**Deck-mounted pre-rinse tap with pot filler**

**Who and why**
Dishwashers in commercial kitchens rinse plates with a hand spray and fill pots at the same sink. They need both outlets on one tap, worked with wet hands.

**Goals**
- Hot and cold are set separately. Each control, the filler's included, goes from shut to full in a quarter turn and stays where it is put.
- The spray runs while squeezed, and can be left running for long jobs.
- The supplies must not cross, and sink water must not be drawn back.

**Targets**
- Height above the bench: 1,100 mm at most
- Filler: outlet at least 250 mm from the column, 250 mm clear beneath, 180° swing
- Spray at rest: at least 200 mm from the column
- Spray in use: face down to 250 mm above the bench with a pull of 15 N at most; let go, it hangs at least 200 mm above the bench
- Squeeze: 30 N at most
- Spray flow: 4.3 to 5.5 L/min at 414 kPa
- A pot or hand may load the filler's end, its control included, with 50 N
- Mass: 7.5 kg at most, since one fitter holds it in place

**Fits into**
- One 35 mm hole in a bench 1 to 30 mm thick
- A wall 150 to 200 mm behind the hole's centre, which may be used for support
- Two flexible supply tails with M10x1 male ends, up to 14 mm across, coming up through the same hole

**Environment**
- Water at 10 to 80 °C, up to 500 kPa
- Daily splashing, grease and detergent
- Wetted pieces must suit drinking water

**Volume and maker**
- 3,000 a year
- We are a brassware maker. We work in batches of a few hundred, without a dedicated line, and a small team assembles by hand.

**Design reasoning**

**What pulls on the column**

The hardest load is 50 N on the filler's end. I put the outlet 300 mm out, and the valve and its knob carry the end to 353 mm, so the moment is 50 × 0.353 = 17.7 N·m. A free-standing post would pass that to a 1 mm bench through a 53 mm base ring, as about 17.7 / 0.053 = 330 N at its edges. Sheet that thin flexes, and the top of the post would wag. A wider foot helps little on thin sheet and adds mass. So I brace the column to the wall 496 mm above the bench, where the same moment needs only 17.7 / 0.496 = 36 N. The brace is an 8 mm brass bar, cut on site and gripped in the wall plate by a compression olive. It works toward and away from the wall; sideways it helps only by bending.

The braced column can be slim: 25 mm brass risers. Opening the upper riser's bore from 10 to 17 mm saves about 0.25 kg.

Below the bench, a hollow M34x1.5 shank passes the 35 mm hole. Its 29 mm bore takes both tails side by side: they sit 7.25 mm off centre, so a 14 mm tail reaches out to 14.25 mm in a 14.5 mm radius. A long nylon nut pulls up a washer and gasket. On a 30 mm bench it still has about 27 mm of thread.

**Three valves, one cartridge size**

A single-lever mixer would use one hand, but it puts hot and cold on one control, where the brief wants them set separately, and needs a cartridge that the filler can't share. Screw-down valves miss the quarter turn. I use three bought G1/2 ceramic cartridges, one left-hand and two right-hand, with their own 90° stops. Friction holds the setting. With both mixer valves open and both outlets shut, the stronger supply would push into the weaker, so each inlet gets a check valve. Two more under the hose keep sink water out.

The mixer body is a cross with straight drillings. Two 6 mm feeds, slanted at 30°, carry hot and cold into the riser's socket, where they blend.

**A spout that turns round a live pipe**

The filler must sit high enough for pots, while water for the spray carries on above it. A spout on the mixer would be too low, and one on top of the column would be in the hose's way. So the spout's hub turns on a journal in the column. Cross holes feed a groove round the journal, and the hub takes water from it at any angle.

An O-ring of 2 mm cord seals above and below, in a gap of (22 − 18.6) / 2 = 1.7 mm, which is 15% squeeze. Both seal on the same diameter, so pressure doesn't lift the spout. Flanged acetal rings carry the load and keep brass off brass. The risers tighten on the journal's end and leave 0.5 mm of end play.

The spout is a straight 20 × 2 mm tube. The third cartridge sits at its tip, so little water is left to drip after shutting.

**A hose that lifts itself**

A bare hose would kink and lie in the sink. A reel overhead needs a ceiling fixing. I run a 16 mm hose inside a stainless spring of 5 mm wire, 31.5 mm outside, formed to its arch. A spring wound straight would bend most at its foot and not stand upright there.

The foot slides on a 21.1 mm post. Coiling scatter of 0.3 mm on its 21.5 mm bore rules out relying on grip, so the wire ends in an upright tang. The tang lies in a slot of the holder's collar, clamped by a grub screw, and the arch stays aimed at the cradle. The cradle holds the gun 255 mm out, on a conical seat that it is lifted from.

**The squeeze valve**

A pilot diaphragm would squeeze lightly, but its small passages clog. I choose a poppet that pressure helps to shut. On an 8.5 mm throat, 500 kPa gives 28 N; the spring gives about 37 N at full stroke. That makes 65 N, and I allow 80 N with friction. The lever's arm at the pin is at most 27.7 mm, so fingers 90 mm from the pivot need 80 × 27.7 / 90 = 25 N.

The poppet's rubber washer could cling to its seat under pressure. An 8 mm button in front of it pulls it off. The pin has 1.2 mm of free play, so the lever never holds the valve open. A spring-wire ring swings over the squeezed lever and drops into a notch for long jobs.

Six 0.9 mm jets set the flow: 3.8 mm² at 28.8 m/s is 6.6 L/min before losses, and 4.1 to 4.7 L/min with a discharge coefficient of 0.62 to 0.71.

**Making 3,000 a year**

- Mixer body, gun body and spout tip branch, so they are hot-forged in CW617N brass, then drilled and tapped. They need draft and passages that a straight drill reaches.
- Risers, connector, collars, poppet, cup and similar round pieces are turned. Studs get reliefs, and seals get 30° lead-ins.
- Spout, brace and holder are silver-brazed before plating; seals go in afterwards.
- Paddle handles are die-cast zinc, with hubs cored to walls of 2.5 to 4 mm.
- The gun lever is laser-cut and folded stainless, which avoids a press tool.
- Deck nut, bearing rings, bush, index caps and grip are moulded.
- Cartridges, check valves, hose, aerator insert, olive, O-rings and screws are bought.

**Order of assembly**

1. Fit inlet check valves, shank, cartridges and handles to the body.
2. Build up the spout's valve, knob and aerator.
3. Slide a bearing ring, then the two swivel O-rings, on to the lower riser and screw it in; add the spout, the second ring and the upper riser.
4. Slide on the brace, screw in the connector, then slide the holder over it.
5. Tighten the hose, pass the spring over its free end, drop the tang into its slot and clamp it.
6. Build the gun, hang it up and connect the hose. Pressure-test.
7. On site, fit base ring, gasket, washer, nut and wall plate.

**Against the brief**

- Height: met, 985 mm.
- Filler reach: met, 300 mm. Clear beneath: met, 281 mm under the hanging pin lever.
- Swing: met. With the wall at 150 mm and the pin lever open, the spout still turns about 220°. It passes about 50 mm under the parked gun.
- Spray at rest: met, 255 mm.
- Spray in use: to be tested. I estimate 11 N to bring the face to 200 mm, and 285 mm or more when let go.
- Squeeze: to be tested; 25 N by calculation, with friction only allowed for.
- Spray flow: to be tested; it may fall 0.2 L/min short. If it does, the jets must grow to 0.95 mm: 4.1 × (0.95 / 0.9)² = 4.6 L/min. I don't start there, because jets 4 mm deep can have a coefficient of about 0.8, and 6.6 × 0.8 × (0.95 / 0.9)² = 5.9 L/min is too much.
- 50 N on the filler: to be tested. The tube sees 17,000 / 464 = 37 MPa and the pin lever's neck 145 MPa, but the brazed joint on the hub's thin wall needs a load test. With the spout swung parallel to the wall, the brace holds the column only by bending. Even if its 200 mm of bar carries all 36 N, it sees 36 × 200 / 50.3 = 143 MPa and gives way by 36 × 200³ / (3 × 100,000 × 201) = 4.8 mm. A 1 mm bench will flex that far with it. Drawn brass bears the stress, but brazing softens the bar at its collar to a yield of about 125 MPa, so it can bend there. Before release the bar must change to bright-drawn stainless, like the holder rod, and the load test must include this position.
- Quarter turns: met, by the cartridges' 90° stops. Whether their friction keeps each setting is to be tested. The ring holds the spray on.
- Supplies and backflow: check valves fitted; to be tested.
- Bench, wall and tails: met. The M34 shank passes the 35 mm hole, and the nut still has its 27 mm of thread on a 30 mm bench. The uncut brace bar reaches 208 mm from the column's axis, enough for a wall at 150 to 200 mm. Two 14 mm tails take up 28.5 mm of the shank's 29 mm bore.
- Mass: estimated 6.4 kg, to be weighed.
- 500 kPa and 80 °C: to be tested, with a pressure test on every tap; the hose is rated for 10 bar and 90 °C.
- Grease and detergent: to be tested. Chrome and stainless stand them. The spray's bumper is moulded in nitrile rubber, because EPDM can swell in fat.
- Drinking water: to be certified. CW617N and C260 can lose zinc in aggressive water, and CW617N holds about 2% lead. If they are refused, the wetted pieces must change to a low-lead brass that keeps its zinc, such as CW511L.

Some weak spots stay open until the buyer says whether the kitchens can live with them. The gun doesn't reach into the bowl. A pull of somewhere between 30 and 45 N starts to set the spring. On the parked gun, 45 N gives 45 × 237 / 50.3 = 212 MPa in the 8 mm holder rod, where soft stainless would bend, so the rod is bright-drawn. Pulling the gun's lever outward with about 110 N bends its heel. The plain round risers need a strap wrench, and the tails inside the shank can only be tightened by hand.

**Changes before release**

The model that follows still has the brass brace bar, which must change to bright-drawn stainless before release. Its 0.9 mm jets must change too if the flow test finds them short, and its wetted brass if that is refused for drinking water.

design.py (build123d, millimetres) builds the pieces and their assembly, and ends with product, the parts list, where each made piece names the folder of its shop programs. Its other words: bodies: what moves as one, the first standing still; joins: how the copies of a body hold; joints: a tree, each at 0 in the pose drawn; after: joints that move first; holds_by: the pair that keeps a setting, or hand, or load; stops: copies that meet at the end of a range; followers: pushed along until they touch; springs: their two ends; order: each copy with the way it comes from, and how far; show: about six seconds of the product at work; stands: false if it is held, hung or bolted down; mounted: what a wall, door or bench holds; along: threaded on before the wire is fixed; flexes: a piece that bends as the hinge; yearly: how many are made in a year; spec: the ratings, loads, sizes and flows of such a product; turn: leaves its place by turning; aside: pushed off its place meanwhile. Part 1 of 2:

FILE: design.py
"""Deck-mounted pre-rinse tap with a pot filler."""
import math
from collections import namedtuple
from functools import cache
from itertools import pairwise

from build123d import *


# Threads. A stud has a relief (neck) behind its thread; with a seat, an O-ring lies in the relief and seals in the port, behind a lead-in.
# Short fine threads on hollow studs bear about as much as their necks. The plain round risers and the spray cup take 15 N m by strap wrench.
Thread = namedtuple("Thread", "d pitch core neck relief seat", defaults=(0, 0, 0))
G12 = Thread(20.955, 1.814, 19.1, 18, 3.8, 21.2)  # G1/2, ISO 228: cartridges
G38 = Thread(16.662, 1.337, 15.25, 14.5, 2.2)  # G3/8, ISO 228: both ends of the hose, on flat washers
M32, M20, M18, M16 = (Thread(d, 1, d - 1, d - 2, 3.1, d + 0.4) for d in (32, 20, 18, 16))
M20_PLAIN, M14, M12, M10 = (Thread(d, 1, d - 1, d - 1.5, 1.6) for d in (20, 14, 12, 10))
M34, M6_FINE, M6, M4 = Thread(34, 1.5, 32.5), Thread(6, 0.75, 5.25, 5, 1.5), Thread(6, 1, 5), Thread(4, 0.7, 3.3)
LEAD, LEAD_ANGLE = 0.9, 30  # lead-in of every O-ring's bore; it opens wider than the ring
SLOPE = math.tan(math.radians(LEAD_ANGLE))
FLARE = 2 * LEAD * SLOPE
EDGE = 0.3  # broken edges
PLAY = 0.1  # slip fits and braze gaps, on the diameter

DECK = 85
MIXER_Z, SPOUT_Z, BRACE_Z, GUN_Z, HOLDER_Z = (DECK + h for h in (90, 328, 496, 462, 606))
SPOUT_WAY, HOLDER_WAY, BRACE_WAY = -62, -55, 58

# Mixer
BODY_D, ARM_D, ARM_L, BODY_TOP, BODY_FOOT = 38, 37.5, 40, 50, 85
INLET_X, INLET_THREAD, TAIL_SEAT, TAIL_SEAT_L = 7.25, 12, 10.5, 2  # M10x1 ports for standard flexible tails up to 14 across, hand-tight on their O-rings
INLET_CHECK_D, INLET_CHECK_END, CHECK_L, INLET_BORE, SEAT_BORE = 8, 25, 12, 7, 10
MIX_D, MIX_ANGLE, MIX_OFFSET, MIX_L = 6, 30, 4.5, 50  # the two feeds to the riser's port pass clear of the valve seats
SHANK_THREAD, SHANK_DEPTH, SHANK_L, SHANK_BORE, SHANK_NOSE = 15, 19, 85, 29, 6.5  # M34x1.5, for a 35 mm hole in the bench
KEY_W, KEY_DEPTH = 4, 3  # slots for a key in the shank's mouth
BASE_D, BASE_H, BASE_RECESS = 53, 6.5, 1.5
FOOT_SEAL_D, FOOT_SEAL_DEPTH = 36.4, 0.8
GASKET_D, GASKET_T, WASHER_D, WASHER_T, DECK_BORE, SQUEEZE = 56, 2, 58, 1.5, 34.5, 0.3
NUT_D, NUT_AF, NUT_GRIP = 43, 45, 30
NUT_THREAD, NUT_BORE = 32, 37
NUT_L = DECK - GASKET_T + SQUEEZE - WASHER_T

# Quarter-turn cartridge, G1/2, with an 8 mm spline of 20 teeth
CARTRIDGE_STUD, SEAT_DEPTH, DISC_Z, FLANGE_D = 11, 25, -21, 23.5
SKIRT_D, SKIRT_BORE, SEAT_GLAND = 17.5, 15.9, 1.2  # the nose's skirt holds the seat seal, and backs it against the pressure
SPLINE_D, SPLINE_ROOT, SPLINE_TEETH, SPLINE_FROM, STEM_END, WEB_TOP = 8, 7.2, 20, 9, 18, 20.5

# Handles
HUB_D, HUB_FROM, HUB_END, CAP_D = 38, 0.5, 43, 16
HUB_WALL, BOSS_D, CAP_BORE, RIB_FROM = 3, 15, 10, 25
PADDLE_ROOT, PADDLE_KNEE, PADDLE_TIP = (15, 33), (39, 45), (84, 97)  # from the axis, along the axis
PADDLE_SECTIONS = [(0.1, 8, 10.5), (0.35, 10.5, 7.2), (1, 17, 5.5)]  # share of the way from knee to tip, width, thickness

# Risers and swivel
RISER_D, SWIVEL_D, SWIVEL_H, BEARING_D, RING_T = 25, 26, 28, 27.5, 1
LOWER_BORE, UPPER_BORE, RISER_STUD, HUB_BORE, JOURNAL_D, END_PLAY = 10, 17, 16, 22, 21.5, 0.5
SEAL_OFFSET, SEAL_GROOVE, FEED_GROOVE, FEED_D, HUB_PORT = 7.7, (18.6, 2.5), (19, 9), 5, 8
HUB_RELIEF = [(21, -7.3), (23, -4.5), (23, 4.5), (21, 7.3)]  # the upper seal passes the port's edge untouched
BEARING_SEAT, BEARING_L = 23.5, 3  # the bearing rings' sleeves carry the spout, so that metal never rubs
JOURNAL_L = SWIVEL_H + 2 * RING_T + END_PLAY
LOWER_L = SPOUT_Z - SWIVEL_H / 2 - RING_T - MIXER_Z - BODY_TOP
HOLDER_D, HOLDER_H = 36, 36
RISER_TOP, ARCH_Z = HOLDER_Z - HOLDER_H / 2, HOLDER_Z + HOLDER_H / 2
UPPER_L = RISER_TOP - (MIXER_Z + BODY_TOP + LOWER_L + JOURNAL_L)

# Spout
REACH, TUBE_D, TUBE_WALL = 300, 20, 2
TIP_D, TIP_L, SPIGOT_L, OUTLET_D, OUTLET_DROP, AERATOR_H = 27, 28, 8, 23, 25, 9
SPIGOT_D = TUBE_D - 2 * TUBE_WALL - PLAY
DRAIN_D, DRAIN_Z, DRAIN_L = 6, -17, 18
AERATOR_STUD, AERATOR_BORE, AERATOR_AF, AERATOR_FLATS = 6, 15.5, 21, 5  # male M20x1 aerator, with two flats for its key
INSERT_D, INSERT_FLANGE, INSERT_FLANGE_T, INSERT_BORE, AERATOR_WASHER_T = 14.5, 18.5, 1.8, 13, 2
KNOB_END, PIN_Z, PIN_D, PIN_L = 36, 24, 9, 34
PIN_SEAT, PIN_STUD, CAP_STUD, SCREW_WELL = 12.5, 8, 6.5, 9
CHIP_D, CHIP_W = 9.5, 2.5  # the broach runs out in this groove

# Hose and support spring
WIRE, COIL_R = 5, 13.25
# Rows of coils as they sit: count, pitch on the inside of the arch, tilt of each coil.
# The spring is formed to its arch and stress-relieved: one wound straight would bend most at its foot, and not stand upright there.
COILS = [(12, 5.4, 0), (1, 12, 0), (9, 18.5, -0.2), (4, 16, 12), (12, 17.5, 7.5), (1, 10, 4), (5, 5.4, 0)]
BACK_SET, SET_R = 4.5, 10  # free, each upright coil leans back so much further: the spring bears about 5 N of the parked gun's 9
COIL_GRIP = 0.3  # the last row is wound so much wider than it sits, and twisted into its collar
CONNECTOR_D, POST_D = 21.5, 2 * COIL_R - WIRE - 0.4  # the spring's foot slides on the connector's post, even if wound 0.3 small
FOOT_RECESS, FOOT_SINK = 33, 8  # the foot runs down into the holder's collar
TANG_BEND, TANG_END, TANG_SLOT = 53, 21, 5.5  # it ends in a tang, in a slot of that collar, which keeps the arch over the cradle
TANG_SCREW_Z, TANG_SCREW_L, TANG_SPOT, TANG_SPOT_D = 2, 6, 8, 5  # a grub screw clamps the tang, from a spot face
CONNECTOR_H, CONNECTOR_BORE, HOSE_THREAD, HOSE_SEAT, CHECK_D = 42, 8, 11, 14, 10
SPANNER_AF, FLATS_L, CONNECTOR_FLATS = 19, 8, 16  # flats on connector and grip tube
HOSE_D, HOSE_BORE, FERRULE_D, FERRULE_L, UNION_L, HOSE_NUT_L, HOSE_WASHER_T = 16, 9, 17.5, 12, 18, 13, 2
COLLAR_D, COLLAR_L, COLLAR_GRIP, COLLAR_BORE = 34, 19, 11, 27
BUSH_D, BUSH_L, BUSH_BORE, BUSH_FLANGE = 30, 7, 22, 2
HOSE_SAG = [(17, 0), (20, 1), (23, 2), (26, 2.2), (30, 2.2), (34, 2), (37, 0.5), (40, -1.5)]  # coil, and how far the hose lies off its middle
HOSE_FALL = [(276, 222), (279, 180), (274, 126), (263, 72)]  # from the riser's axis, above the holder

# Brace and holder
ROD_D, BRACE_D, BRACE_H, WALL = 8, 34, 23, 210
BRACE_BORE, HOLDER_BORE, SOCKET_FLOOR, VENT_D = RISER_D + 2 * PLAY, 21.7, 0.8, 1.5  # each rod is brazed home on the floor of a vented socket
BRACE_FROM, HOLDER_FROM = BRACE_BORE / 2 + SOCKET_FLOOR, HOLDER_BORE / 2 + SOCKET_FLOOR
PLATE_D, PLATE_T, PLATE_BOSS, COVER_GROOVE = 48, 4.5, 7, (44.8, 2.5)  # the cover slides on a greased O-ring
WALL_PCD, WALL_HOLE, WALL_SINK, WALL_HOLES = 29.5, 6, 10, 3  # for 5 mm countersunk screws
COVER_D, COVER_H, COVER_T, COVER_R, COVER_HOLE = 50, 18, 0.8, 2.5, 8.5
COVER_BORE, COVER_LEAD, COVER_LEAD_ANGLE = COVER_D - 2 * COVER_T, 1.2, 20  # the cover's thin rim takes a flatter lead-in, its edges rounded by tumbling
HOLDER_REACH, CRADLE_D, CRADLE_BORE, CRADLE_H, CRADLE_FRONT, CRADLE_R = 255, 33, 27, 25, 7.5, 2.2
LEDGE_D, LEDGE_GAP, LEDGE_LAND, LEDGE_CONE = 24, 23.5, 1.5, 2  # the gun's flange hangs in a conical seat, and rides 2.4 up and out of it
LEDGE_Z = LEDGE_LAND - CRADLE_H / 2
BRACE_BAR_L, HOLDER_ROD_L = WALL - 2 - BRACE_FROM, HOLDER_REACH - CRADLE_BORE / 2 - HOLDER_FROM

# Spray gun: the valve lies along x, toward the lever, and crosses the grip's axis at the origin
BARREL_D, ELBOW_D, ELBOW_R, GUN_T, GUN_BACK, GUN_FRONT, GUN_FOOT = 22, 21, 34, 23, -30, 16, -44
INLET_D, INLET_TOP, GUIDE_D, GUIDE_END = 20, 24, 11, 20
GUN_STUD, GRIP_STUD = 8.5, 10.5
SEAT_X, THROAT_D, THROAT_END, WAY_D, WAY_X = -1, 8.5, 8, 5.5, 4.5  # passages
PLUG_AF, PLUG_HEAD = 22, 3
PLUG_BORE, PLUG_FLOOR = 11, 3
POPPET_D, PUSH_D, PIN_SEAL_X, STROKE = 12, 7, 14.5, 3.5
SEAT_WASHER_D, SEAT_WASHER_HOLE, SEAT_WASHER_T = 11, 4.4, 3  # 70 to 80 Shore A
BUTTON_D, BUTTON_LAND, BUTTON_L = THROAT_D - 0.5, 0.5, 1.2  # the button pulls the washer off its seat against the pressure; its cone leads the washer on
PUSH_NECK, FREE_PLAY = 4.6, 1.2  # the lever rests clear of the pin, so that the valve always seats
WASHER_X = SEAT_X - SEAT_WASHER_T + SQUEEZE
POPPET_BACK, POPPET_TAIL = WASHER_X - 2.5, GUN_BACK + PLUG_FLOOR + STROKE
VALVE_WIRE, VALVE_SPRING_D, VALVE_COILS, VALVE_FREE = 1.2, 10, 7, 27  # spring-temper wire to ASTM A313, stress-relieved
VALVE_FITTED = POPPET_BACK - GUN_BACK - PLUG_FLOOR
PIVOT, PIVOT_D, EAR_HOLE, LUG_R, LUG_T = (15, -23.5), 4.1, 4.3, 5.5, 8.4
LEVER_ANGLE, LEVER_W, LEVER_T, LEVER_BACK, LEVER_L, EAR, HEEL, HEEL_R = 14, 13, 2, 16, 133, 6, 10, 4
FLANGE_H, FLANGE_TIP, SLEEVE_FROM, SLEEVE_WALL, NOTCH_W, NOTCH_DEPTH = 11, 6, 40, 1, 2, 0.8
RING_AT, RING_WIRE, RING_L, RING_W, RING_R, RING_END, RING_HOLE, RING_REST = (4, -13), 2.5, 35, 32, 5, 8.5, 3, 17
GRIP_FROM, GRIP_TO, GRIP_HEX, GRIP_AF, GRIP_D, GRIP_TOP_D = 13, 130, 23, 26.5, 24.5, 22.5
GRIP_TUBE_D, GRIP_BORE, NECK_D, NECK_FROM, NECK_TOP, NECK_STUD = 18.5, 10, 21, 137, 159, 8.5
GRIP_FLANGE_D, NECK_WASHER_D, NECK_WASHER_T = 26, 22, 1.5
BUMPER_D, BUMPER_NECK, BUMPER_L = 50, 26, 27
CUP_D, CUP_NECK, CUP_CONE, CUP_L, CUP_BORE = 45, 8, 14, 24, 11
FACE_D, FACE_FLANGE, FACE_T, FACE_STUD, FACE_BORE = 38, 2, 4, 8, 27
JETS, JET_D, JET_PCD = 6, 0.9, 22  # 4.1 to 4.7 L/min at 414 kPa by calculation, to be tested
SPANNER_D, SPANNER_DEPTH, SPANNER_PCD = 3, 2, 14  # two holes for a pin spanner

CUT = Mode.SUBTRACT


# Features that the pieces share. Each works along the normal of a plane.
def facing(origin, normal):
    return Plane(origin, z_dir=normal)


def turn(points, on=Plane.XY, mode=Mode.ADD):
    """Revolves (diameter, height) points, closed to the axis."""
    corners = dict.fromkeys([(0, points[0][1]), *points, (0, points[-1][1])])
    half = Face(Wire.make_polygon([on.from_local_coords((d / 2, 0, z)) for d, z in corners]))
    revolve(half, Axis(on.origin, on.z_dir), mode=mode)


def barrel(d, z0, z1, edge=0, on=Plane.XY, mode=Mode.ADD):
    turn([(d - 2 * edge, z0), (d, z0 + edge), (d, z1 - edge), (d - 2 * edge, z1)], on, mode)


def bore(d, z0, z1, edge=0, on=Plane.XY):
    turn([(d + 2 * edge, z0), (d, z0 + edge), (d, z1 - edge), (d + 2 * edge, z1)], on, CUT)


def drilled(d, depth, on):
    turn([(d, 0), (d, -depth), (0, -depth - 0.18 * d)], on, CUT)


def groove(d, width, z):
    revolve(Plane.XZ * Pos(d, z) * Face.make_rect(d, width), Axis.Z, mode=CUT)


def thread(t, male, z0, z1, on=Plane.XY):
    start, end = (tuple(on.from_local_coords((0, 0, z))) for z in (z0, z1))
    return {"male": male, "d": t.d, "pitch": t.pitch, "core": t.core, "from": start, "to": end}


def stud(t, length, on=Plane.XY):
    lead = round(0.7 * t.pitch, 1)
    root = [(t.d, 0), (t.d, LEAD), (t.neck, LEAD)] if t.seat else [(t.neck, 0)]
    turn([*root, (t.neck, t.relief), (t.d, t.relief), (t.d, length - lead), (t.d - 2 * lead, length)], on)
    return thread(t, True, length, t.relief, on)


def tapped_depth(t, stud_length):
    return math.ceil(2 * stud_length + 3 * t.pitch) / 2


def port_depth(t, stud_length):
    return tapped_depth(t, stud_length) + math.ceil(2 * t.pitch)


def tapped(t, length, depth, on=Plane.XY):
    """A thread of that length in a flat-bottomed hole of that depth."""
    mouth = [(t.seat + FLARE, 0), (t.seat, -LEAD), (t.seat, -t.relief), (t.d, -t.relief)] if t.seat else [(t.d, 0)]
    turn([*mouth, (t.d, -length), (t.core, -length), (t.core, -depth)], on, CUT)
    return thread(t, False, -t.relief if t.seat else 0, -length, on)


def port(t, stud_length, on=Plane.XY, depth=None):
    return tapped(t, tapped_depth(t, stud_length), depth or port_depth(t, stud_length), on)


def tapped_through(t, length, on):
    bore(t.d, -length, 0, on=on)
    return thread(t, False, 0, -length, on)


def hexagon(af, z0, z1, mode=Mode.ADD):
    corners = [Vector(af / math.sqrt(3), 0, z0).rotate(Axis.Z, 60 * k) for k in range(6)]
    extrude(Face(Wire.make_polygon(corners)), z1 - z0, mode=mode)


def flats(af, count, z0, z1):
    with Locations((0, 0, (z0 + z1) / 2)), PolarLocations(af, count):
        Box(af, af, z1 - z0, mode=CUT)


def spline_outline(play=0):
    return [Vector(((SPLINE_ROOT, SPLINE_D)[k % 2] + play) / 2, 0).rotate(Axis.Z, 180 * k / SPLINE_TEETH) for k in range(2 * SPLINE_TEETH)]


def spline(z0, z1, play=0, mode=Mode.ADD):
    extrude(Pos(0, 0, z0) * Face(Wire.make_polygon(spline_outline(play))), z1 - z0, mode=mode)


def threaded(builder, *threads):
    part = builder.part
    part.threads = list(threads)
    return part


def make_ring(d, hole, height):
    with BuildPart() as p:
        barrel(d, 0, height)
        bore(hole, 0, height)
    return p.part


# Mixer and deck fixing
FOOT_FACE, TOP_FACE = facing((0, 0, -BODY_FOOT), (0, 0, -1)), Plane.XY.offset(BODY_TOP)
ARM_FACES = [Plane((side * ARM_L, 0, 0), x_dir=(0, 0, 1), z_dir=(side, 0, 0)) for side in (-1, 1)]
INLETS = [facing((side * INLET_X, 0, SHANK_DEPTH - BODY_FOOT), (0, 0, -1)) for side in (-1, 1)]
MIX_FEEDS = [facing((-side * MIX_OFFSET, 0, BODY_TOP), Vector(0, 0, 1).rotate(Axis.Y, -side * MIX_ANGLE)) for side in (-1, 1)]
INLET_L = BODY_FOOT - SHANK_DEPTH + 2


def mixer_forging():
    with BuildPart() as p:
        barrel(BODY_D, -BODY_FOOT, BODY_TOP)
        barrel(ARM_D, -ARM_L, ARM_L, on=Plane.YZ)
        fillet(p.edges().filter_by(GeomType.BSPLINE), 2.5)
    return p.part


@cache
def make_mixer_body():
    with BuildPart() as p:
        add(mixer_forging())
        chamfer([e for face in p.faces().filter_by(GeomType.PLANE) for e in face.edges() if e.center().Z > 1 - BODY_FOOT], 0.5)
        threads = [tapped(M34, SHANK_THREAD, SHANK_DEPTH, FOOT_FACE), port(M20, RISER_STUD, TOP_FACE)]
        for arm, inlet, feed in zip(ARM_FACES, INLETS, MIX_FEEDS):
            threads += [port(G12, CARTRIDGE_STUD, arm, SEAT_DEPTH), tapped(M10, INLET_THREAD, INLET_THREAD + 2, inlet)]
            bore(TAIL_SEAT, -TAIL_SEAT_L, 0, on=inlet)
            bore(INLET_CHECK_D, -INLET_CHECK_END, 0, on=inlet)
            drilled(INLET_BORE, INLET_L, inlet)
            drilled(SEAT_BORE, ARM_L - INLET_X, arm)
            drilled(MIX_D, MIX_L, feed)
    return threaded(p, *threads)


@cache
def make_shank():
    with BuildPart() as p:
        barrel(M34.d, 0, SHANK_L - SHANK_NOSE, 1)
        barrel(M34.d - 2, 0, SHANK_L)
        bore(SHANK_BORE, 0, SHANK_L, EDGE)
        Box(BODY_D, KEY_W, 2 * KEY_DEPTH, mode=CUT)
    return threaded(p, thread(M34, True, 0, SHANK_L - SHANK_NOSE))


def make_base_ring():
    with BuildPart() as p:
        barrel(BASE_D, 0, BASE_H)
        fillet(p.edges().sort_by(Axis.Z)[-1], 1.5)
        bore(DECK_BORE, 0, BASE_H)
        bore(BODY_D + 0.8, BASE_H - BASE_RECESS, BASE_H)
        bore(FOOT_SEAL_D, BASE_H - BASE_RECESS - FOOT_SEAL_DEPTH, BASE_H)
        bore(49, 0, 2)  # room for the O-ring on the bench
    return p.part


def make_deck_gasket():
    return make_ring(GASKET_D, DECK_BORE, GASKET_T)


def make_deck_washer():
    return make_ring(WASHER_D, DECK_BORE, WASHER_T)


def deck_nut_room():
    with BuildPart() as p:
        turn([(NUT_AF - 4.5, 0), (NUT_AF - 5.2, NUT_GRIP - 2), (NUT_BORE, NUT_GRIP + 2), (NUT_BORE - 1.2, NUT_L - NUT_THREAD),
              (M34.core + 0.6, NUT_L - NUT_THREAD), (M34.core, NUT_L)])
    return p.part


def deck_nut_moulding():
    with BuildPart() as p:
        turn([(NUT_D, NUT_GRIP), (NUT_D - 0.9, NUT_L)])
        with BuildSketch(Plane.XY.offset(NUT_GRIP)):
            RegularPolygon(NUT_AF / 2, 8, major_radius=False, rotation=22.5)
        extrude(amount=-NUT_GRIP, taper=0.6)
        add(deck_nut_room(), mode=CUT)
    return p.part


@cache
def make_deck_nut():
    with BuildPart() as p:
        add(deck_nut_moulding())
        inside = tapped_through(M34, NUT_THREAD, Plane.XY.offset(NUT_L))
    return threaded(p, inside)


@cache
def make_cartridge(hand):
    """Bought: housing and fixed disc. The stem's lug runs a quarter turn in its slot."""
    with BuildPart() as p:
        barrel(FLANGE_D, 0, 2)
        hexagon(17, 2, 7)
        outside = stud(G12, CARTRIDGE_STUD, facing((0, 0, 0), (0, 0, -1)))
        turn([(SKIRT_D, 0.1 - SEAT_DEPTH), (SKIRT_D, 2.5 - SEAT_DEPTH), (16.5, 3 - SEAT_DEPTH), (16.5, 0)])
        bore(SKIRT_BORE, -SEAT_DEPTH, SEAT_GLAND - SEAT_DEPTH)
        turn([(13.1, DISC_Z), (13.1, -11), (9.6, -11), (9.6, 7)], mode=CUT)
        bore(11.5, -SEAT_DEPTH, DISC_Z - 2)
        with Locations((3.8, 0, DISC_Z - 1), (-3.8, 0, DISC_Z - 1)):
            Cylinder(1.8, 2, mode=CUT)
        with Locations((0, 0, DISC_Z + 4.5)):
            Box(20, 8, 6, mode=CUT)
        with Locations(Location((0, 0, 2.5), (0, 0, 45 * hand - 60))):
            Cylinder(7, 3, 120, align=None, mode=CUT)
    return threaded(p, outside)


@cache
def make_stem():
    """Bought: the cartridge's stem and moving disc."""
    with BuildPart() as p:
        turn([(13, DISC_Z), (13, DISC_Z + 2), (5, DISC_Z + 2), (5, -12.5), (13, -12.5), (13, -11), (9.5, -11), (9.5, SPLINE_FROM - 1)])
        with Locations((0, 5.5, DISC_Z + 1), (0, -5.5, DISC_Z + 1)):
            Cylinder(3.8, 2, mode=CUT)
        with Locations(Location((0, 0, 2.7), (0, 0, -15))):
            Cylinder(6.8, 2.6, 30, align=None)
        spline(SPLINE_FROM - 1, STEM_END)
        inside = tapped(M4, 10, 12, Plane.XY.offset(STEM_END))
    return threaded(p, inside)

def handle_cores():
    """What the two slides form: the room over the cartridge, and the screw's well."""
    room = HUB_D - 2 * HUB_WALL
    with BuildPart() as inner:
        turn([(room, HUB_FROM), (room - 1.5, HUB_END - HUB_WALL)])
        turn([(BOSS_D - 1, SPLINE_FROM), (BOSS_D + 0.2, HUB_END)], mode=CUT)
        fillet(inner.edges().filter_by(GeomType.CIRCLE).group_by(Axis.Z)[-1], 1)
        with BuildSketch(Plane.XY.offset(HUB_END)), Locations((room / 2, 0)):  # a rib ties the paddle to the boss
            Rectangle(room - CAP_BORE, HUB_WALL)
        extrude(amount=RIB_FROM - HUB_END, taper=1.5, mode=CUT)
        spline(SPLINE_FROM, STEM_END, PLAY)
        turn([(4.6, STEM_END), (4.4, WEB_TOP)])
    with BuildPart() as outer:
        turn([(CAP_BORE - 0.8, WEB_TOP), (CAP_BORE, HUB_END)])
    return inner.part, outer.part


@cache
def make_handle():
    root, knee, tip = (Vector(x, 0, z) for x, z in (PADDLE_ROOT, PADDLE_KNEE, PADDLE_TIP))
    sections = [Plane(knee + (tip - knee) * share, (0, 1, 0), tip - knee) * Ellipse(t / 2, w / 2).face() for share, w, t in PADDLE_SECTIONS]
    with BuildPart() as paddle:
        with BuildLine():
            FilletPolyline(sections[0].center(), knee, root, radius=14)
        sweep(sections[0])
        loft(sections)
        revolve(sections[-1].split(Plane.XY.offset(tip.Z)), Axis(tip, (0, 1, 0)), 180)
    with BuildPart() as p:
        barrel(HUB_D, HUB_FROM, HUB_END)
        fillet(p.edges().filter_by(GeomType.CIRCLE), 0.8)
        add(paddle.part)
        add(handle_cores(), mode=CUT)
    return p.part


def make_index_cap():
    with BuildPart() as p:
        barrel(CAP_D, 0, 2)
        fillet(p.edges().sort_by(Axis.Z)[-1], 1.5)
        turn([(CAP_BORE - 0.6, -7), (CAP_BORE + 0.4, -5), (CAP_BORE, -5), (CAP_BORE + 0.4, -2.5), (CAP_BORE + 0.1, -2.5), (CAP_BORE + 0.1, 0)])  # two barbs
        turn([(7.4, -7), (7, 0)], mode=CUT)
    return p.part


# Risers
DOWN = facing((0, 0, 0), (0, 0, -1))
JOURNAL_MID = LOWER_L + RING_T + SWIVEL_H / 2


@cache
def make_lower_riser():
    with BuildPart() as p:
        barrel(RISER_D, 0, LOWER_L, EDGE)
        barrel(JOURNAL_D, 0, LOWER_L + JOURNAL_L, EDGE)
        groove(*FEED_GROOVE, JOURNAL_MID)
        for side in (-1, 1):
            groove(*SEAL_GROOVE, JOURNAL_MID + side * SEAL_OFFSET)
        threads = stud(M20, RISER_STUD, DOWN), stud(M18, RISER_STUD, Plane.XY.offset(LOWER_L + JOURNAL_L))
        bore(LOWER_BORE, -RISER_STUD, LOWER_L + JOURNAL_L + RISER_STUD)
        bore(FEED_D, -RISER_D / 2, RISER_D / 2, on=facing((0, 0, JOURNAL_MID), (1, 0, 0)))
    return threaded(p, *threads)


@cache
def make_upper_riser():
    with BuildPart() as p:
        barrel(RISER_D, 0, UPPER_L, EDGE)
        bore(UPPER_BORE, 0, UPPER_L)
        threads = port(M18, RISER_STUD, DOWN), port(M18, RISER_STUD, Plane.XY.offset(UPPER_L))
    return threaded(p, *threads)


def make_bearing_ring():
    with BuildPart() as p:
        barrel(BEARING_D, 0, RING_T)
        barrel(BEARING_SEAT - PLAY, 0, RING_T + BEARING_L)
        bore(JOURNAL_D + 2 * PLAY, 0, RING_T + BEARING_L)
    return p.part


# Spout. Tip, knob and handles share the cartridge's origin, on the face that its flange bears on.
OUTLET_FACE = facing((OUTLET_DROP, 0, -TIP_L / 2), (1, 0, 0))
DRAIN = facing((OUTLET_DROP, 0, DRAIN_Z), (1, 0, 0))
PIN_FACE = facing((PIN_SEAT, 0, PIN_Z), (1, 0, 0))
TUBE_END = REACH - TIP_L / 2


def make_spout_hub(hole=HUB_BORE):
    """Reamed after brazing."""
    end, seat = SWIVEL_H / 2, SWIVEL_H / 2 - BEARING_L - 0.2
    with BuildPart() as p:
        barrel(SWIVEL_D, -end, end, 0.2)
        bore(hole, -end, end)
        for side in (Plane.XY, DOWN):  # a sleeve's seat, and the seals' lead-in
            turn([(BEARING_SEAT, end), (BEARING_SEAT, seat), (BEARING_SEAT - 4 * SLOPE, seat - 2)], side, CUT)
        turn(HUB_RELIEF, mode=CUT)
        bore(HUB_PORT, 0, SWIVEL_D, on=Plane.YZ)
    return p.part


def make_spout_tube():
    with BuildPart() as p:
        barrel(TUBE_D, 0, TUBE_END, on=Plane.YZ)
        bore(TUBE_D - 2 * TUBE_WALL, 0, TUBE_END, on=Plane.YZ)
        bore(SWIVEL_D + PLAY, -TUBE_D, TUBE_D)
    return p.part


def tip_forging(spigot=SPIGOT_D):
    with BuildPart() as p:
        barrel(TIP_D, -TIP_L, 0)
        barrel(spigot, -TIP_L - SPIGOT_L, -TIP_L)
        barrel(OUTLET_D, -OUTLET_DROP, 0, on=OUTLET_FACE)
    return p.part


@cache
def make_spout_tip():
    with BuildPart() as p:
        add(tip_forging())
        threads = port(G12, CARTRIDGE_STUD, depth=SEAT_DEPTH), port(M20_PLAIN, AERATOR_STUD, OUTLET_FACE)
        bore(SEAT_BORE, -TIP_L - SPIGOT_L, 0)
        drilled(DRAIN_D, DRAIN_L, DRAIN)
    return threaded(p, *threads)


@cache
def make_aerator_housing():
    with BuildPart() as p:
        barrel(OUTLET_D, -AERATOR_H, 0, 0.5)
        outside = stud(M20_PLAIN, AERATOR_STUD)
        bore(AERATOR_BORE, -AERATOR_H, AERATOR_STUD, EDGE)
        flats(AERATOR_AF, 2, -AERATOR_H, AERATOR_FLATS - AERATOR_H)
    return threaded(p, outside)


def make_aerator_insert():
    """Bought. It hangs by its flange under the washer, and draws its air from below, through the gap round it."""
    top = AERATOR_STUD + INSERT_FLANGE_T
    with BuildPart() as p:
        barrel(INSERT_D, 1 - AERATOR_H, top, 0.3)
        barrel(INSERT_FLANGE, AERATOR_STUD, top)
        bore(INSERT_BORE, 3 - AERATOR_H, top)
        with Locations((0, 0, -AERATOR_H)), GridLocations(4, 4, 3, 3):
            Cylinder(1.2, 8, mode=CUT)
    return p.part


@cache
def make_knob():
    with BuildPart() as p:
        barrel(TIP_D, HUB_FROM, KNOB_END, EDGE)
        bore(FLANGE_D + 0.7, 0, SPLINE_FROM)
        spline(SPLINE_FROM, STEM_END, PLAY, CUT)
        bore(CHIP_D, STEM_END - CHIP_W, STEM_END)
        bore(4.5, STEM_END, WEB_TOP)
        bore(SCREW_WELL, WEB_TOP, KNOB_END)
        threads = [port(M12, CAP_STUD, Plane.XY.offset(KNOB_END)), tapped_through(M6_FINE, PIN_SEAT - 3, PIN_FACE)]
        bore(PIN_D + 1, 0, 2, on=PIN_FACE)
    return threaded(p, *threads)


@cache
def make_pin_lever():
    with BuildPart() as p:
        barrel(PIN_D, 0, PIN_L)
        fillet(p.edges().sort_by(Axis.Z)[-1], 1.5)
        outside = stud(M6_FINE, PIN_STUD, DOWN)
    return threaded(p, outside)


@cache
def make_knob_cap():
    with BuildPart() as p:
        barrel(TIP_D + 1, 0, 3, 0.5)
        outside = stud(M12, CAP_STUD, DOWN)
    return threaded(p, outside)


# Brace and holder
def collar(d, hole, height, grub):
    with BuildPart() as p:
        barrel(d, -height / 2, height / 2, 0.5)
        bore(hole, -height / 2, height / 2, EDGE)
        bore(ROD_D + PLAY, hole / 2 + SOCKET_FLOOR, d, on=Plane.YZ)
        bore(VENT_D, 0, d, on=Plane.YZ)
        inside = tapped_through(grub, (d - hole) / 2 + 0.5, facing((0, d / 2, 0), (0, 1, 0)))  # grub screw
    return threaded(p, inside)


@cache
def make_brace_collar():
    return collar(BRACE_D, BRACE_BORE, BRACE_H, M4)


@cache
def make_holder_collar():
    """Stands on the riser's end, round the connector. The spring's tang lies against the flank that takes the gun's swing."""
    ring, top = collar(HOLDER_D, HOLDER_BORE, HOLDER_H, M6), HOLDER_H / 2
    with BuildPart() as p:
        add(ring)
        bore(FOOT_RECESS, top - FOOT_SINK, top)
        with BuildSketch(Plane.XY.offset(top)), Locations((-TANG_R / 2, SLOT_Y)):
            SlotCenterToCenter(TANG_R, TANG_SLOT)
        extrude(amount=-TANG_END, mode=CUT)
        bore(TANG_SPOT_D, 0, HOLDER_D / 2, on=TANG_FACE)
        inside = tapped_through(M4, TANG_SCREW_L, TANG_FACE)
    return threaded(p, *ring.threads, inside)


def make_brace_bar():
    with BuildPart() as p:
        barrel(ROD_D, 0, BRACE_BAR_L)
    return p.part


def make_holder_rod():
    """Bright-drawn stainless, which keeps its strength when brazed."""
    with BuildPart() as p:
        barrel(ROD_D, 0, HOLDER_ROD_L)
    return p.part


@cache
def make_wall_plate():
    top = PLATE_T + PLATE_BOSS
    with BuildPart() as p:
        barrel(PLATE_D, 0, PLATE_T, EDGE)
        groove(*COVER_GROOVE, PLATE_T / 2)
        outside = stud(M14, PLATE_BOSS, Plane.XY.offset(PLATE_T))
        turn([(ROD_D + 0.2, 0), (ROD_D + 0.2, top - 2.75), (10.4, top)], mode=CUT)
        for at in PolarLocations(WALL_PCD / 2, WALL_HOLES):
            turn([(WALL_HOLE, 0), (WALL_HOLE, PLATE_T - (WALL_SINK - WALL_HOLE) / 2), (WALL_SINK, PLATE_T)], Plane(at), CUT)
    return threaded(p, outside)


def make_olive():
    with BuildPart() as p:
        turn([(8.8, -2), (10.4, 0), (10.4, 1), (8.8, 3)])
        bore(ROD_D, -2, 3)
    return p.part


@cache
def make_olive_nut():
    with BuildPart() as p:
        hexagon(17, -5, 4)
        inside = tapped_through(M14, 6, facing((0, 0, -5), (0, 0, -1)))
        turn([(10.4, 1), (8.4, 3.5), (8.4, 4)], mode=CUT)
    return threaded(p, inside)


def cover_form(inset=0):
    with BuildPart() as p:
        barrel(COVER_D - 2 * inset, 0, COVER_H - inset)
        fillet(p.edges().sort_by(Axis.Z)[-1], COVER_R - inset)
    return p.part


def make_wall_cover():
    mouth = COVER_BORE + 2 * COVER_LEAD * math.tan(math.radians(COVER_LEAD_ANGLE))
    with BuildPart() as p:
        add(cover_form())
        add(cover_form(COVER_T), mode=CUT)
        turn([(mouth, 0), (COVER_BORE, COVER_LEAD)], mode=CUT)
        bore(COVER_HOLE, 0, COVER_H)
    return p.part


def make_cradle():
    with BuildPart() as p:
        barrel(CRADLE_D, -CRADLE_H / 2, CRADLE_H / 2)
        fillet(p.edges().filter_by(GeomType.CIRCLE), 1.5)
        turn([(LEDGE_D, -CRADLE_H / 2), (LEDGE_D, LEDGE_Z), (CRADLE_BORE, LEDGE_Z + LEDGE_CONE), (CRADLE_BORE, CRADLE_H / 2)], mode=CUT)
        bore(ROD_D + PLAY, -CRADLE_D, 0, on=Plane.YZ)
        with BuildSketch(Plane.XZ):  # the mouth
            Rectangle(LEDGE_GAP, CRADLE_H)
            with Locations((0, LEDGE_Z + LEDGE_CONE + CRADLE_H)):
                RectangleRounded(CRADLE_BORE, 2 * CRADLE_H, CRADLE_R)
        extrude(amount=CRADLE_D, mode=CUT)
        split(bisect_by=Plane.XZ.offset(CRADLE_FRONT), keep=Keep.BOTTOM)  # blunt horns
    return p.part


# Hose and support spring. They have their origin on top of the holder's collar, and arch toward +x.
CHECK_FLOOR = CONNECTOR_H - HOSE_SEAT - 2 * CHECK_L - 0.5
UNION_Z = CONNECTOR_H - HOSE_SEAT + HOSE_WASHER_T - SQUEEZE
HOSE_NUT_Z = GUN_Z - ARCH_Z + NECK_TOP + NECK_STUD + HOSE_WASHER_T - SQUEEZE + 4
# Two equal bends lead the upright tang into the first coil, clear of the post. Its way between them and its top are those for a coil that starts on x.
TANG_RISE = math.cos(math.radians(TANG_BEND))
TANG_SLANT = Vector(math.sqrt(1 - 2 * TANG_RISE**2), TANG_RISE, TANG_RISE)
TANG_TOP = Vector(COIL_R, 0, 0) - (Vector(0, 1, 1) + TANG_SLANT * 2) * SET_R * math.tan(math.radians(TANG_BEND / 2))
TANG_R, SLOT_Y = math.hypot(TANG_TOP.X, TANG_TOP.Y), (WIRE - TANG_SLOT) / 2
SUNK_TURNS = 0.5 + math.atan2(TANG_TOP.Y, TANG_TOP.X) / math.tau  # so much more coil brings the tang opposite the holder's rod
TANG_FACE = facing((-TANG_R, -TANG_SPOT, TANG_SCREW_Z), (0, -1, 0))


@cache
def make_connector():
    with BuildPart() as p:
        turn([(CONNECTOR_D, -HOLDER_H), (CONNECTOR_D, -FOOT_SINK - EDGE), (POST_D, -FOOT_SINK), (POST_D, CONNECTOR_H - LEAD), (POST_D - FLARE, CONNECTOR_H)])
        threads = stud(M18, RISER_STUD, DOWN.offset(HOLDER_H)), tapped(G38, HOSE_THREAD, HOSE_SEAT, Plane.XY.offset(CONNECTOR_H))
        bore(CHECK_D, CHECK_FLOOR, CONNECTOR_H)
        bore(CONNECTOR_BORE, -HOLDER_H - RISER_STUD, CONNECTOR_H)
        flats(SPANNER_AF, 2, CONNECTOR_FLATS, CONNECTOR_FLATS + FLATS_L)
    return threaded(p, *threads)


def make_check_valve(d):
    """Bought, with its own O-ring. One in each inlet keeps hot and cold apart; two under the hose keep sink water out."""
    with BuildPart() as p:
        barrel(d - PLAY, 0, CHECK_L, 0.3)
        barrel(d + 0.2, 2, 4, 0.3)
        bore(d - 3, 0, CHECK_L)
    return p.part


def coil_places():
    """Each coil's place on the spring's axis and its pitch, and last the spring's end."""
    at = Pos(COIL_R, 0, WIRE / 2)
    for count, pitch, tilt in COILS:
        pivot = Pos(-COIL_R, 0, pitch / 4 - SET_R) if tilt < 0 else Pos(0, 0, 0)  # a bend in the coil's flank, or a twist on the inside of the arch
        for _ in range(count):
            at *= pivot * Rot(0, tilt, 0) * pivot.inverse()
            yield at * Pos(-COIL_R, 0, 0), pitch
            at *= Pos(0, 0, pitch)
    yield at * Pos(-COIL_R, 0, 0), pitch


COIL_PLACES = list(coil_places())
SPRING_END = COIL_PLACES[-1][0] * Pos(0, 0, WIRE / 2)
KNEE = Plane(SPRING_END * Pos(2.5, 0, COLLAR_L - COLLAR_GRIP + 3) * Rot(0, 12, 0))  # where the hose leaves the spring's collar


def wire_at(turns):
    k = max(int(turns), 0)
    at, pitch = COIL_PLACES[k]
    return (at * Rot(0, 0, 360 * (turns - k)) * Pos(COIL_R, 0, pitch * (turns - k))).position


@cache
def make_support_spring():
    turns = [-SUNK_TURNS, *(k / 3 for k in range(3 * len(COIL_PLACES) - 2))]
    tang = Edge.make_line((-TANG_R, 0, -TANG_END), (-TANG_R, 0, wire_at(-SUNK_TURNS).Z + TANG_TOP.Z))
    stations = [(tang @ 1, tang % 1), *((wire_at(t), (wire_at(t + 0.02) - wire_at(t - 0.02)).normalized()) for t in turns)]
    arcs = []
    for (a, way_a), (b, way_b) in pairwise(stations):  # two tangent arcs to a third of a coil
        chord, both, bend = b - a, way_a + way_b, 2 - 2 * way_a.dot(way_b)
        reach = (math.sqrt(chord.dot(both) ** 2 + bend * chord.dot(chord)) - chord.dot(both)) / bend
        middle = (a + b + (way_a - way_b) * reach) / 2
        arcs += [Edge.make_tangent_arc(a, way_a, middle), Edge.make_tangent_arc(b, -way_b, middle)]
    with BuildPart() as p:
        with BuildSketch(facing(tang @ 0, tang % 0)):
            Circle(WIRE / 2)
        sweep(path=Wire([tang, *arcs]), clean=False)
    return p.part


def make_spring_collar():
    end, seat = COLLAR_L - COLLAR_GRIP, 2 * COIL_R + WIRE - 0.04
    with BuildPart() as p:
        barrel(COLLAR_D, -COLLAR_GRIP, end)
        fillet(p.edges().sort_by(Axis.Z)[-1], 2)
        chamfer(p.edges().sort_by(Axis.Z)[0], EDGE)
        turn([(seat + FLARE, -COLLAR_GRIP), (seat, LEAD - COLLAR_GRIP), (seat, BUSH_FLANGE)], mode=CUT)
        bore(COLLAR_BORE, 0, end, 0.5)
    return p.part


def make_spring_bush():
    with BuildPart() as p:
        turn([(BUSH_D, 0), (BUSH_D, BUSH_FLANGE), (COLLAR_BORE - 0.2, BUSH_FLANGE), (COLLAR_BORE - 0.5, BUSH_L)])
        turn([(BUSH_BORE + 0.3, 0), (BUSH_BORE, BUSH_L)], mode=CUT)
    return p.part


def hose_along(*path):
    with BuildPart() as p:
        with BuildSketch(facing(path[0] @ 0, path[0] % 0)):
            Circle(HOSE_D / 2)
            Circle(HOSE_BORE / 2, mode=CUT)
        sweep(path=Wire(path))
    return p.part


# One hose, in two lengths that meet at its knee: one bends with the spring, one hangs free
@cache
def make_hose():
    foot = Line((0, 0, UNION_Z + UNION_L + 2), (0, 0, COIL_PLACES[14][0].position.Z))
    arch = [(COIL_PLACES[k][0] * Pos(sag, 0, 0)).position for k, sag in HOSE_SAG]
    return hose_along(foot, Spline(foot @ 1, *arch, KNEE.origin, tangents=(foot % 1, KNEE.z_dir)))


@cache
def make_hose_fall():
    end = Line((HOLDER_REACH, 0, HOSE_NUT_Z + 2 + FERRULE_L), (HOLDER_REACH, 0, HOSE_NUT_Z + 2))
    return hose_along(Spline(KNEE.origin, *[(x, 0, z) for x, z in HOSE_FALL], end @ 0, tangents=(KNEE.z_dir, end % 0)), end)


def make_ferrule():
    """Bought with the hose: crimped sleeve, on a stem that swivels in the end fitting."""
    with BuildPart() as p:
        turn([(13, -4), (13, -2), (11, -2), (11, 0), (FERRULE_D - 1, 0), (FERRULE_D, 0.5), (FERRULE_D, FERRULE_L)])
        for z in (5, 8.5):
            groove(FERRULE_D - 0.5, 1, z)
        bore(HOSE_D - 0.4, 2, FERRULE_L)
        bore(HOSE_BORE, -4, 2)
    return p.part


@cache
def make_hose_union():
    with BuildPart() as p:
        turn([(G38.neck, 0), (G38.neck, 4), (G38.d, 4), (G38.d, 13)])
        hexagon(17, 13, UNION_L)
        turn([(HOSE_BORE, 0), (HOSE_BORE, UNION_L - 4), (13.1, UNION_L - 4), (13.1, UNION_L - 2), (11.1, UNION_L - 2), (11.1, UNION_L)], mode=CUT)
    return threaded(p, thread(G38, True, 4, 13))


@cache
def make_hose_nut():
    """Bought with the hose: the gun's end."""
    with BuildPart() as p:
        hexagon(19, -HOSE_NUT_L, 0)
        barrel(21, -HOSE_NUT_L, 0, 0.8, mode=Mode.INTERSECT)
        inside = tapped_through(G38, HOSE_NUT_L - 4, facing((0, 0, -HOSE_NUT_L), (0, 0, -1)))
        add(make_ferrule())
        bore(HOSE_BORE, -HOSE_NUT_L, 0)
    return threaded(p, inside)

# Spray gun
PLUG_FACE, INLET_FACE = facing((GUN_BACK, 0, 0), (-1, 0, 0)), Plane.XY.offset(INLET_TOP)
CUP_FACE = facing((0, 0, GUN_FOOT), (0, 0, -1))
LEVER_AT = Pos(PIVOT[0], 0, PIVOT[1]) * Rot(0, LEVER_ANGLE, 0)
WEB, PUSH_R = LEVER_BACK - LEVER_T, (PUSH_D - PLAY) / 2


def ball_x(angle):
    """Where the middle of the push pin's round end lies, with the lever at that angle."""
    return PIVOT[0] + (WEB - PUSH_R) / math.cos(math.radians(angle)) - PIVOT[1] * math.tan(math.radians(angle))


def ring_on_lever(swing, off):
    """With the lever squeezed so far, and the middle of the ring's wire so far off its back: the wire's place along the lever, and the ring's swing."""
    pivot = ((LEVER_AT * Rot(0, -swing, 0)).inverse() * Pos(RING_AT[0], 0, RING_AT[1])).position
    angle = math.acos((LEVER_BACK + off - pivot.X) / RING_L)
    return round(pivot.Z + RING_L * math.sin(angle), 1), round(90 - LEVER_ANGLE + swing + math.degrees(angle) - RING_REST, 1)


LEVER_SWING = next(a / 100 for a in range(1500) if ball_x(LEVER_ANGLE) - ball_x(LEVER_ANGLE - a / 100) >= FREE_PLAY + STROKE - 0.005)
LEVER_HELD = LEVER_SWING - 3.5  # a full squeeze lifts the notch 1 mm clear of the ring
NOTCH_Z, RING_SWING = ring_on_lever(LEVER_HELD, math.sqrt(RING_WIRE**2 - NOTCH_W**2) / 2)
_, RING_TOP = ring_on_lever(LEVER_SWING, RING_WIRE / 2)
# The ears lie in two recesses, whose ceiling stops the lever's heel: x from, x to, z from, z to
HEEL_TOP = (LEVER_AT * Pos(-HEEL, 0, 0)).position.Z + HEEL_R
RECESS, RECESS_R = (PIVOT[0] - HEEL - HEEL_R - 0.6, PIVOT[0] + 10, PIVOT[1] - EAR - 0.7, round(HEEL_TOP + 0.03, 2)), 2.2
GUN_INLET = facing((-WAY_X, 0, INLET_TOP), (0, 0, 1))
GUN_OUTLET = facing((WAY_X, 0, GUN_FOOT), (0, 0, -1))
RING_HOLES = [facing((RING_AT[0], side * GUN_T / 2, RING_AT[1]), (0, side, 0)) for side in (-1, 1)]
INLET_WAY_L, OUTLET_WAY_L, RING_HOLE_DEPTH = INLET_TOP - 5, -GUN_FOOT - 1, 4
PIN_TIP = ball_x(LEVER_ANGLE) + PUSH_R - FREE_PLAY


def gun_forging():
    with BuildPart() as block:
        with BuildSketch(Plane.XZ):
            Polygon((GUN_FRONT, 11.5), (-9, 11.5), (-20, 0), (-8, -9), (0, -18), (GUN_FRONT, -18), align=None)
            fillet(vertices(), 3)
        half = extrude(amount=GUN_T / 2, taper=3)
        fillet(half.faces().sort_by(Axis.Y)[0].edges(), 1.5)
        mirror(about=Plane.XZ)
    with BuildPart() as p:
        with BuildLine(Plane.XZ):
            Line((0, GUN_FOOT), (0, -ELBOW_R - 1))
            CenterArc((-ELBOW_R, -ELBOW_R - 1), ELBOW_R, 0, 90)
        with BuildSketch(Plane.XY.offset(GUN_FOOT)):
            Circle(ELBOW_D / 2)
        sweep()
        split(bisect_by=PLUG_FACE, keep=Keep.BOTTOM)
        barrel(BARREL_D, GUN_BACK, 0, on=Plane.YZ)
        add(block.part)
        barrel(INLET_D, 0, INLET_TOP)
        barrel(GUIDE_D, 0, GUIDE_END, on=Plane.YZ)
        with BuildSketch(Plane.XZ):
            SlotCenterPoint((PIVOT[0] - 6, PIVOT[1] + 1), PIVOT, 2 * LUG_R)
        extrude(amount=LUG_T / 2 + 1, both=True, taper=3)
    return p.part


@cache
def make_gun_body():
    x0, x1, z0, z1 = RECESS
    with BuildPart() as p:
        add(gun_forging())
        threads = port(M16, GUN_STUD, PLUG_FACE, SEAT_X - GUN_BACK), port(M16, GRIP_STUD, INLET_FACE), port(M16, GUN_STUD, CUP_FACE)
        drilled(THROAT_D, THROAT_END - GUN_BACK, PLUG_FACE)
        turn([(PUSH_D + FLARE, THROAT_END), (PUSH_D, THROAT_END + LEAD), (PUSH_D, GUIDE_END)], Plane.YZ, CUT)
        drilled(WAY_D, INLET_WAY_L, GUN_INLET)
        drilled(WAY_D, OUTLET_WAY_L, GUN_OUTLET)
        for side in (-1, 1):
            with BuildSketch(Plane.XZ.offset(side * LUG_T / 2)), Locations(((x0 + x1) / 2, (z0 + z1) / 2)):
                RectangleRounded(x1 - x0, z1 - z0, RECESS_R)
            extrude(amount=side * GUN_T, mode=CUT)
        bore(PIVOT_D, -GUN_T, GUN_T, on=facing((PIVOT[0], 0, PIVOT[1]), (0, 1, 0)))
        for hole in RING_HOLES:
            drilled(RING_HOLE, RING_HOLE_DEPTH, hole)
    return threaded(p, *threads)


@cache
def make_plug():
    with BuildPart() as p:
        hexagon(PLUG_AF, -PLUG_HEAD, 0)
        turn([(PLUG_AF - 1, -PLUG_HEAD), (PLUG_AF + 4, 1.5 - PLUG_HEAD), (PLUG_AF + 4, 0)], mode=Mode.INTERSECT)
        outside = stud(M16, GUN_STUD)
        bore(PLUG_BORE, PLUG_FLOOR, GUN_STUD)
    return threaded(p, outside)


def make_poppet():
    """Tail, head, button and push pin in one; the tail stops on the plug."""
    button = WASHER_X + SEAT_WASHER_T
    with BuildPart() as p:
        barrel(2 * PUSH_R, WASHER_X, PIN_TIP)
        fillet(p.edges().sort_by(Axis.Z)[-1], PUSH_R)
        turn([(5.5, POPPET_TAIL), (6.5, POPPET_TAIL + 0.5), (6.5, POPPET_BACK), (POPPET_D, POPPET_BACK), (POPPET_D, WASHER_X)])
        turn([(BUTTON_D, button), (BUTTON_D, button + BUTTON_LAND), (2 * PUSH_R, button + BUTTON_L)])
        for width, x in ((SEAT_WASHER_T, WASHER_X + SEAT_WASHER_T / 2), (9, SEAT_X + 6), (2.2, PIN_SEAL_X)):  # seat washer, waterway, O-ring
            groove(PUSH_NECK, width, x)
    return p.part


def make_seat_washer():
    return make_ring(SEAT_WASHER_D, SEAT_WASHER_HOLE, SEAT_WASHER_T)


def make_valve_spring():
    return make_ring(VALVE_SPRING_D, VALVE_SPRING_D - 2 * VALVE_WIRE, VALVE_FITTED)


def lever_side():
    """The lever's flank: x from the pivot to its back, y along it."""
    with BuildSketch() as s:
        Polygon((LEVER_BACK, -EAR), (LEVER_BACK, LEVER_L), (LEVER_BACK - FLANGE_TIP, LEVER_L), (LEVER_BACK - FLANGE_H, SLEEVE_FROM),
                (LEVER_BACK - FLANGE_H, EAR), (0, EAR), (-HEEL, HEEL_R), (-HEEL, -HEEL_R), (0, -EAR), align=None)
        fillet(s.vertices().sort_by_distance((LEVER_BACK - FLANGE_H, EAR))[0], 4)
        with Locations((-HEEL, 0)):
            Circle(HEEL_R)
        Circle(EAR_HOLE / 2, mode=CUT)
    return s.face()


@cache
def make_gun_lever():
    with BuildPart() as p:
        extrude(Plane.XZ * lever_side(), LEVER_W / 2, both=True)
        fillet(p.edges().filter_by(Axis.Z).group_by(Axis.X)[-1], 2 * LEVER_T)
        with BuildSketch(Plane.XY.offset(-EAR)), Locations((WEB - 30, 0)):
            RectangleRounded(60, LEVER_W - 2 * LEVER_T, LEVER_T)
        extrude(amount=LEVER_L + EAR, mode=CUT)
        with Locations((LEVER_BACK, 0, NOTCH_Z)):
            Box(2 * NOTCH_DEPTH, LEVER_W, NOTCH_W, mode=CUT)
    return p.part


@cache
def make_lever_sleeve():
    with BuildPart() as p:
        for z, height in ((SLEEVE_FROM, FLANGE_H), (LEVER_L, FLANGE_TIP)):
            with BuildSketch(Plane.XY.offset(z)), Locations((LEVER_BACK - height / 2, 0)):
                RectangleRounded(height + 2 * SLEEVE_WALL, LEVER_W + 2 * SLEEVE_WALL, 2.2)
        loft(ruled=True)
        revolve(p.faces().sort_by(Axis.Z)[-1].split(Plane.XZ, Keep.BOTTOM), Axis((0, 0, LEVER_L), (1, 0, 0)), 180)
        with BuildSketch(Plane.XY), Locations((WEB - SLEEVE_WALL - 10, 0)):  # it follows the channel
            RectangleRounded(20, LEVER_W - 2 * (LEVER_T + SLEEVE_WALL), LEVER_T - SLEEVE_WALL)
        extrude(amount=LEVER_L, mode=CUT)
        add(make_gun_lever(), mode=CUT)
    return p.part


def make_hold_ring():
    """Spring wire, spread 6 mm and sprung into its holes. Swings over the squeezed lever and drops into its notch."""
    corners = [(0, RING_END), (0, RING_W / 2), (-RING_L, RING_W / 2), (-RING_L, -RING_W / 2), (0, -RING_W / 2), (0, -RING_END)]
    with BuildPart() as p:
        with BuildLine():
            FilletPolyline(*[(0, y, z) for z, y in corners], radius=RING_R)
        with BuildSketch(facing((0, RING_END, 0), (0, 1, 0))):
            Circle(RING_WIRE / 2)
        sweep()
    return p.part


@cache
def make_grip_tube():
    with BuildPart() as p:
        barrel(GRIP_TUBE_D, INLET_TOP, NECK_FROM)
        barrel(NECK_D, NECK_FROM, NECK_TOP, EDGE)
        flats(SPANNER_AF, 6, NECK_FROM, NECK_FROM + FLATS_L)
        threads = stud(M16, GRIP_STUD, facing((0, 0, INLET_TOP), (0, 0, -1))), stud(G38, NECK_STUD, Plane.XY.offset(NECK_TOP))
        bore(GRIP_BORE, 0, NECK_TOP + NECK_STUD)
    return threaded(p, *threads)


def make_grip_flange():
    """Its cone lies in the cradle's seat, and the grip tube's neck stands on it."""
    seat, rise = HOLDER_Z - GUN_Z + LEDGE_Z, LEDGE_CONE / (CRADLE_BORE - LEDGE_D)
    cone = [(d, seat + (d - LEDGE_D) * rise) for d in (GRIP_TOP_D, GRIP_FLANGE_D)]
    with BuildPart() as p:
        turn([(GRIP_TOP_D, GRIP_TO), *cone, (GRIP_FLANGE_D, NECK_FROM)])
        fillet(p.edges().sort_by(Axis.Z)[-1], 1)
        bore(GRIP_TUBE_D + PLAY, GRIP_TO, NECK_FROM, EDGE)
    return p.part


def make_grip():
    with BuildPart() as p:
        hexagon(GRIP_AF, GRIP_FROM, GRIP_FROM + GRIP_HEX)
        barrel(GRIP_AF + 3, GRIP_FROM, GRIP_FROM + GRIP_HEX, 1, mode=Mode.INTERSECT)
        turn([(GRIP_D, GRIP_FROM + GRIP_HEX), (GRIP_TOP_D, GRIP_TO)])
        turn([(INLET_D + 1, GRIP_FROM), (INLET_D + 1, INLET_TOP + 0.5), (GRIP_TUBE_D - 0.3, INLET_TOP + 2), (GRIP_TUBE_D - 0.3, GRIP_TO)], mode=CUT)
    return p.part


# Cup and bumper have their origin on the gun body's foot, the face on the cup's rim.
JET_HOLES, SPANNER_HOLES = ([facing(at.position - (0, 0, FACE_FLANGE), (0, 0, -1)) for at in PolarLocations(pcd / 2, count, start)]
                            for pcd, count, start in ((JET_PCD, JETS, 0), (SPANNER_PCD, 2, 90)))
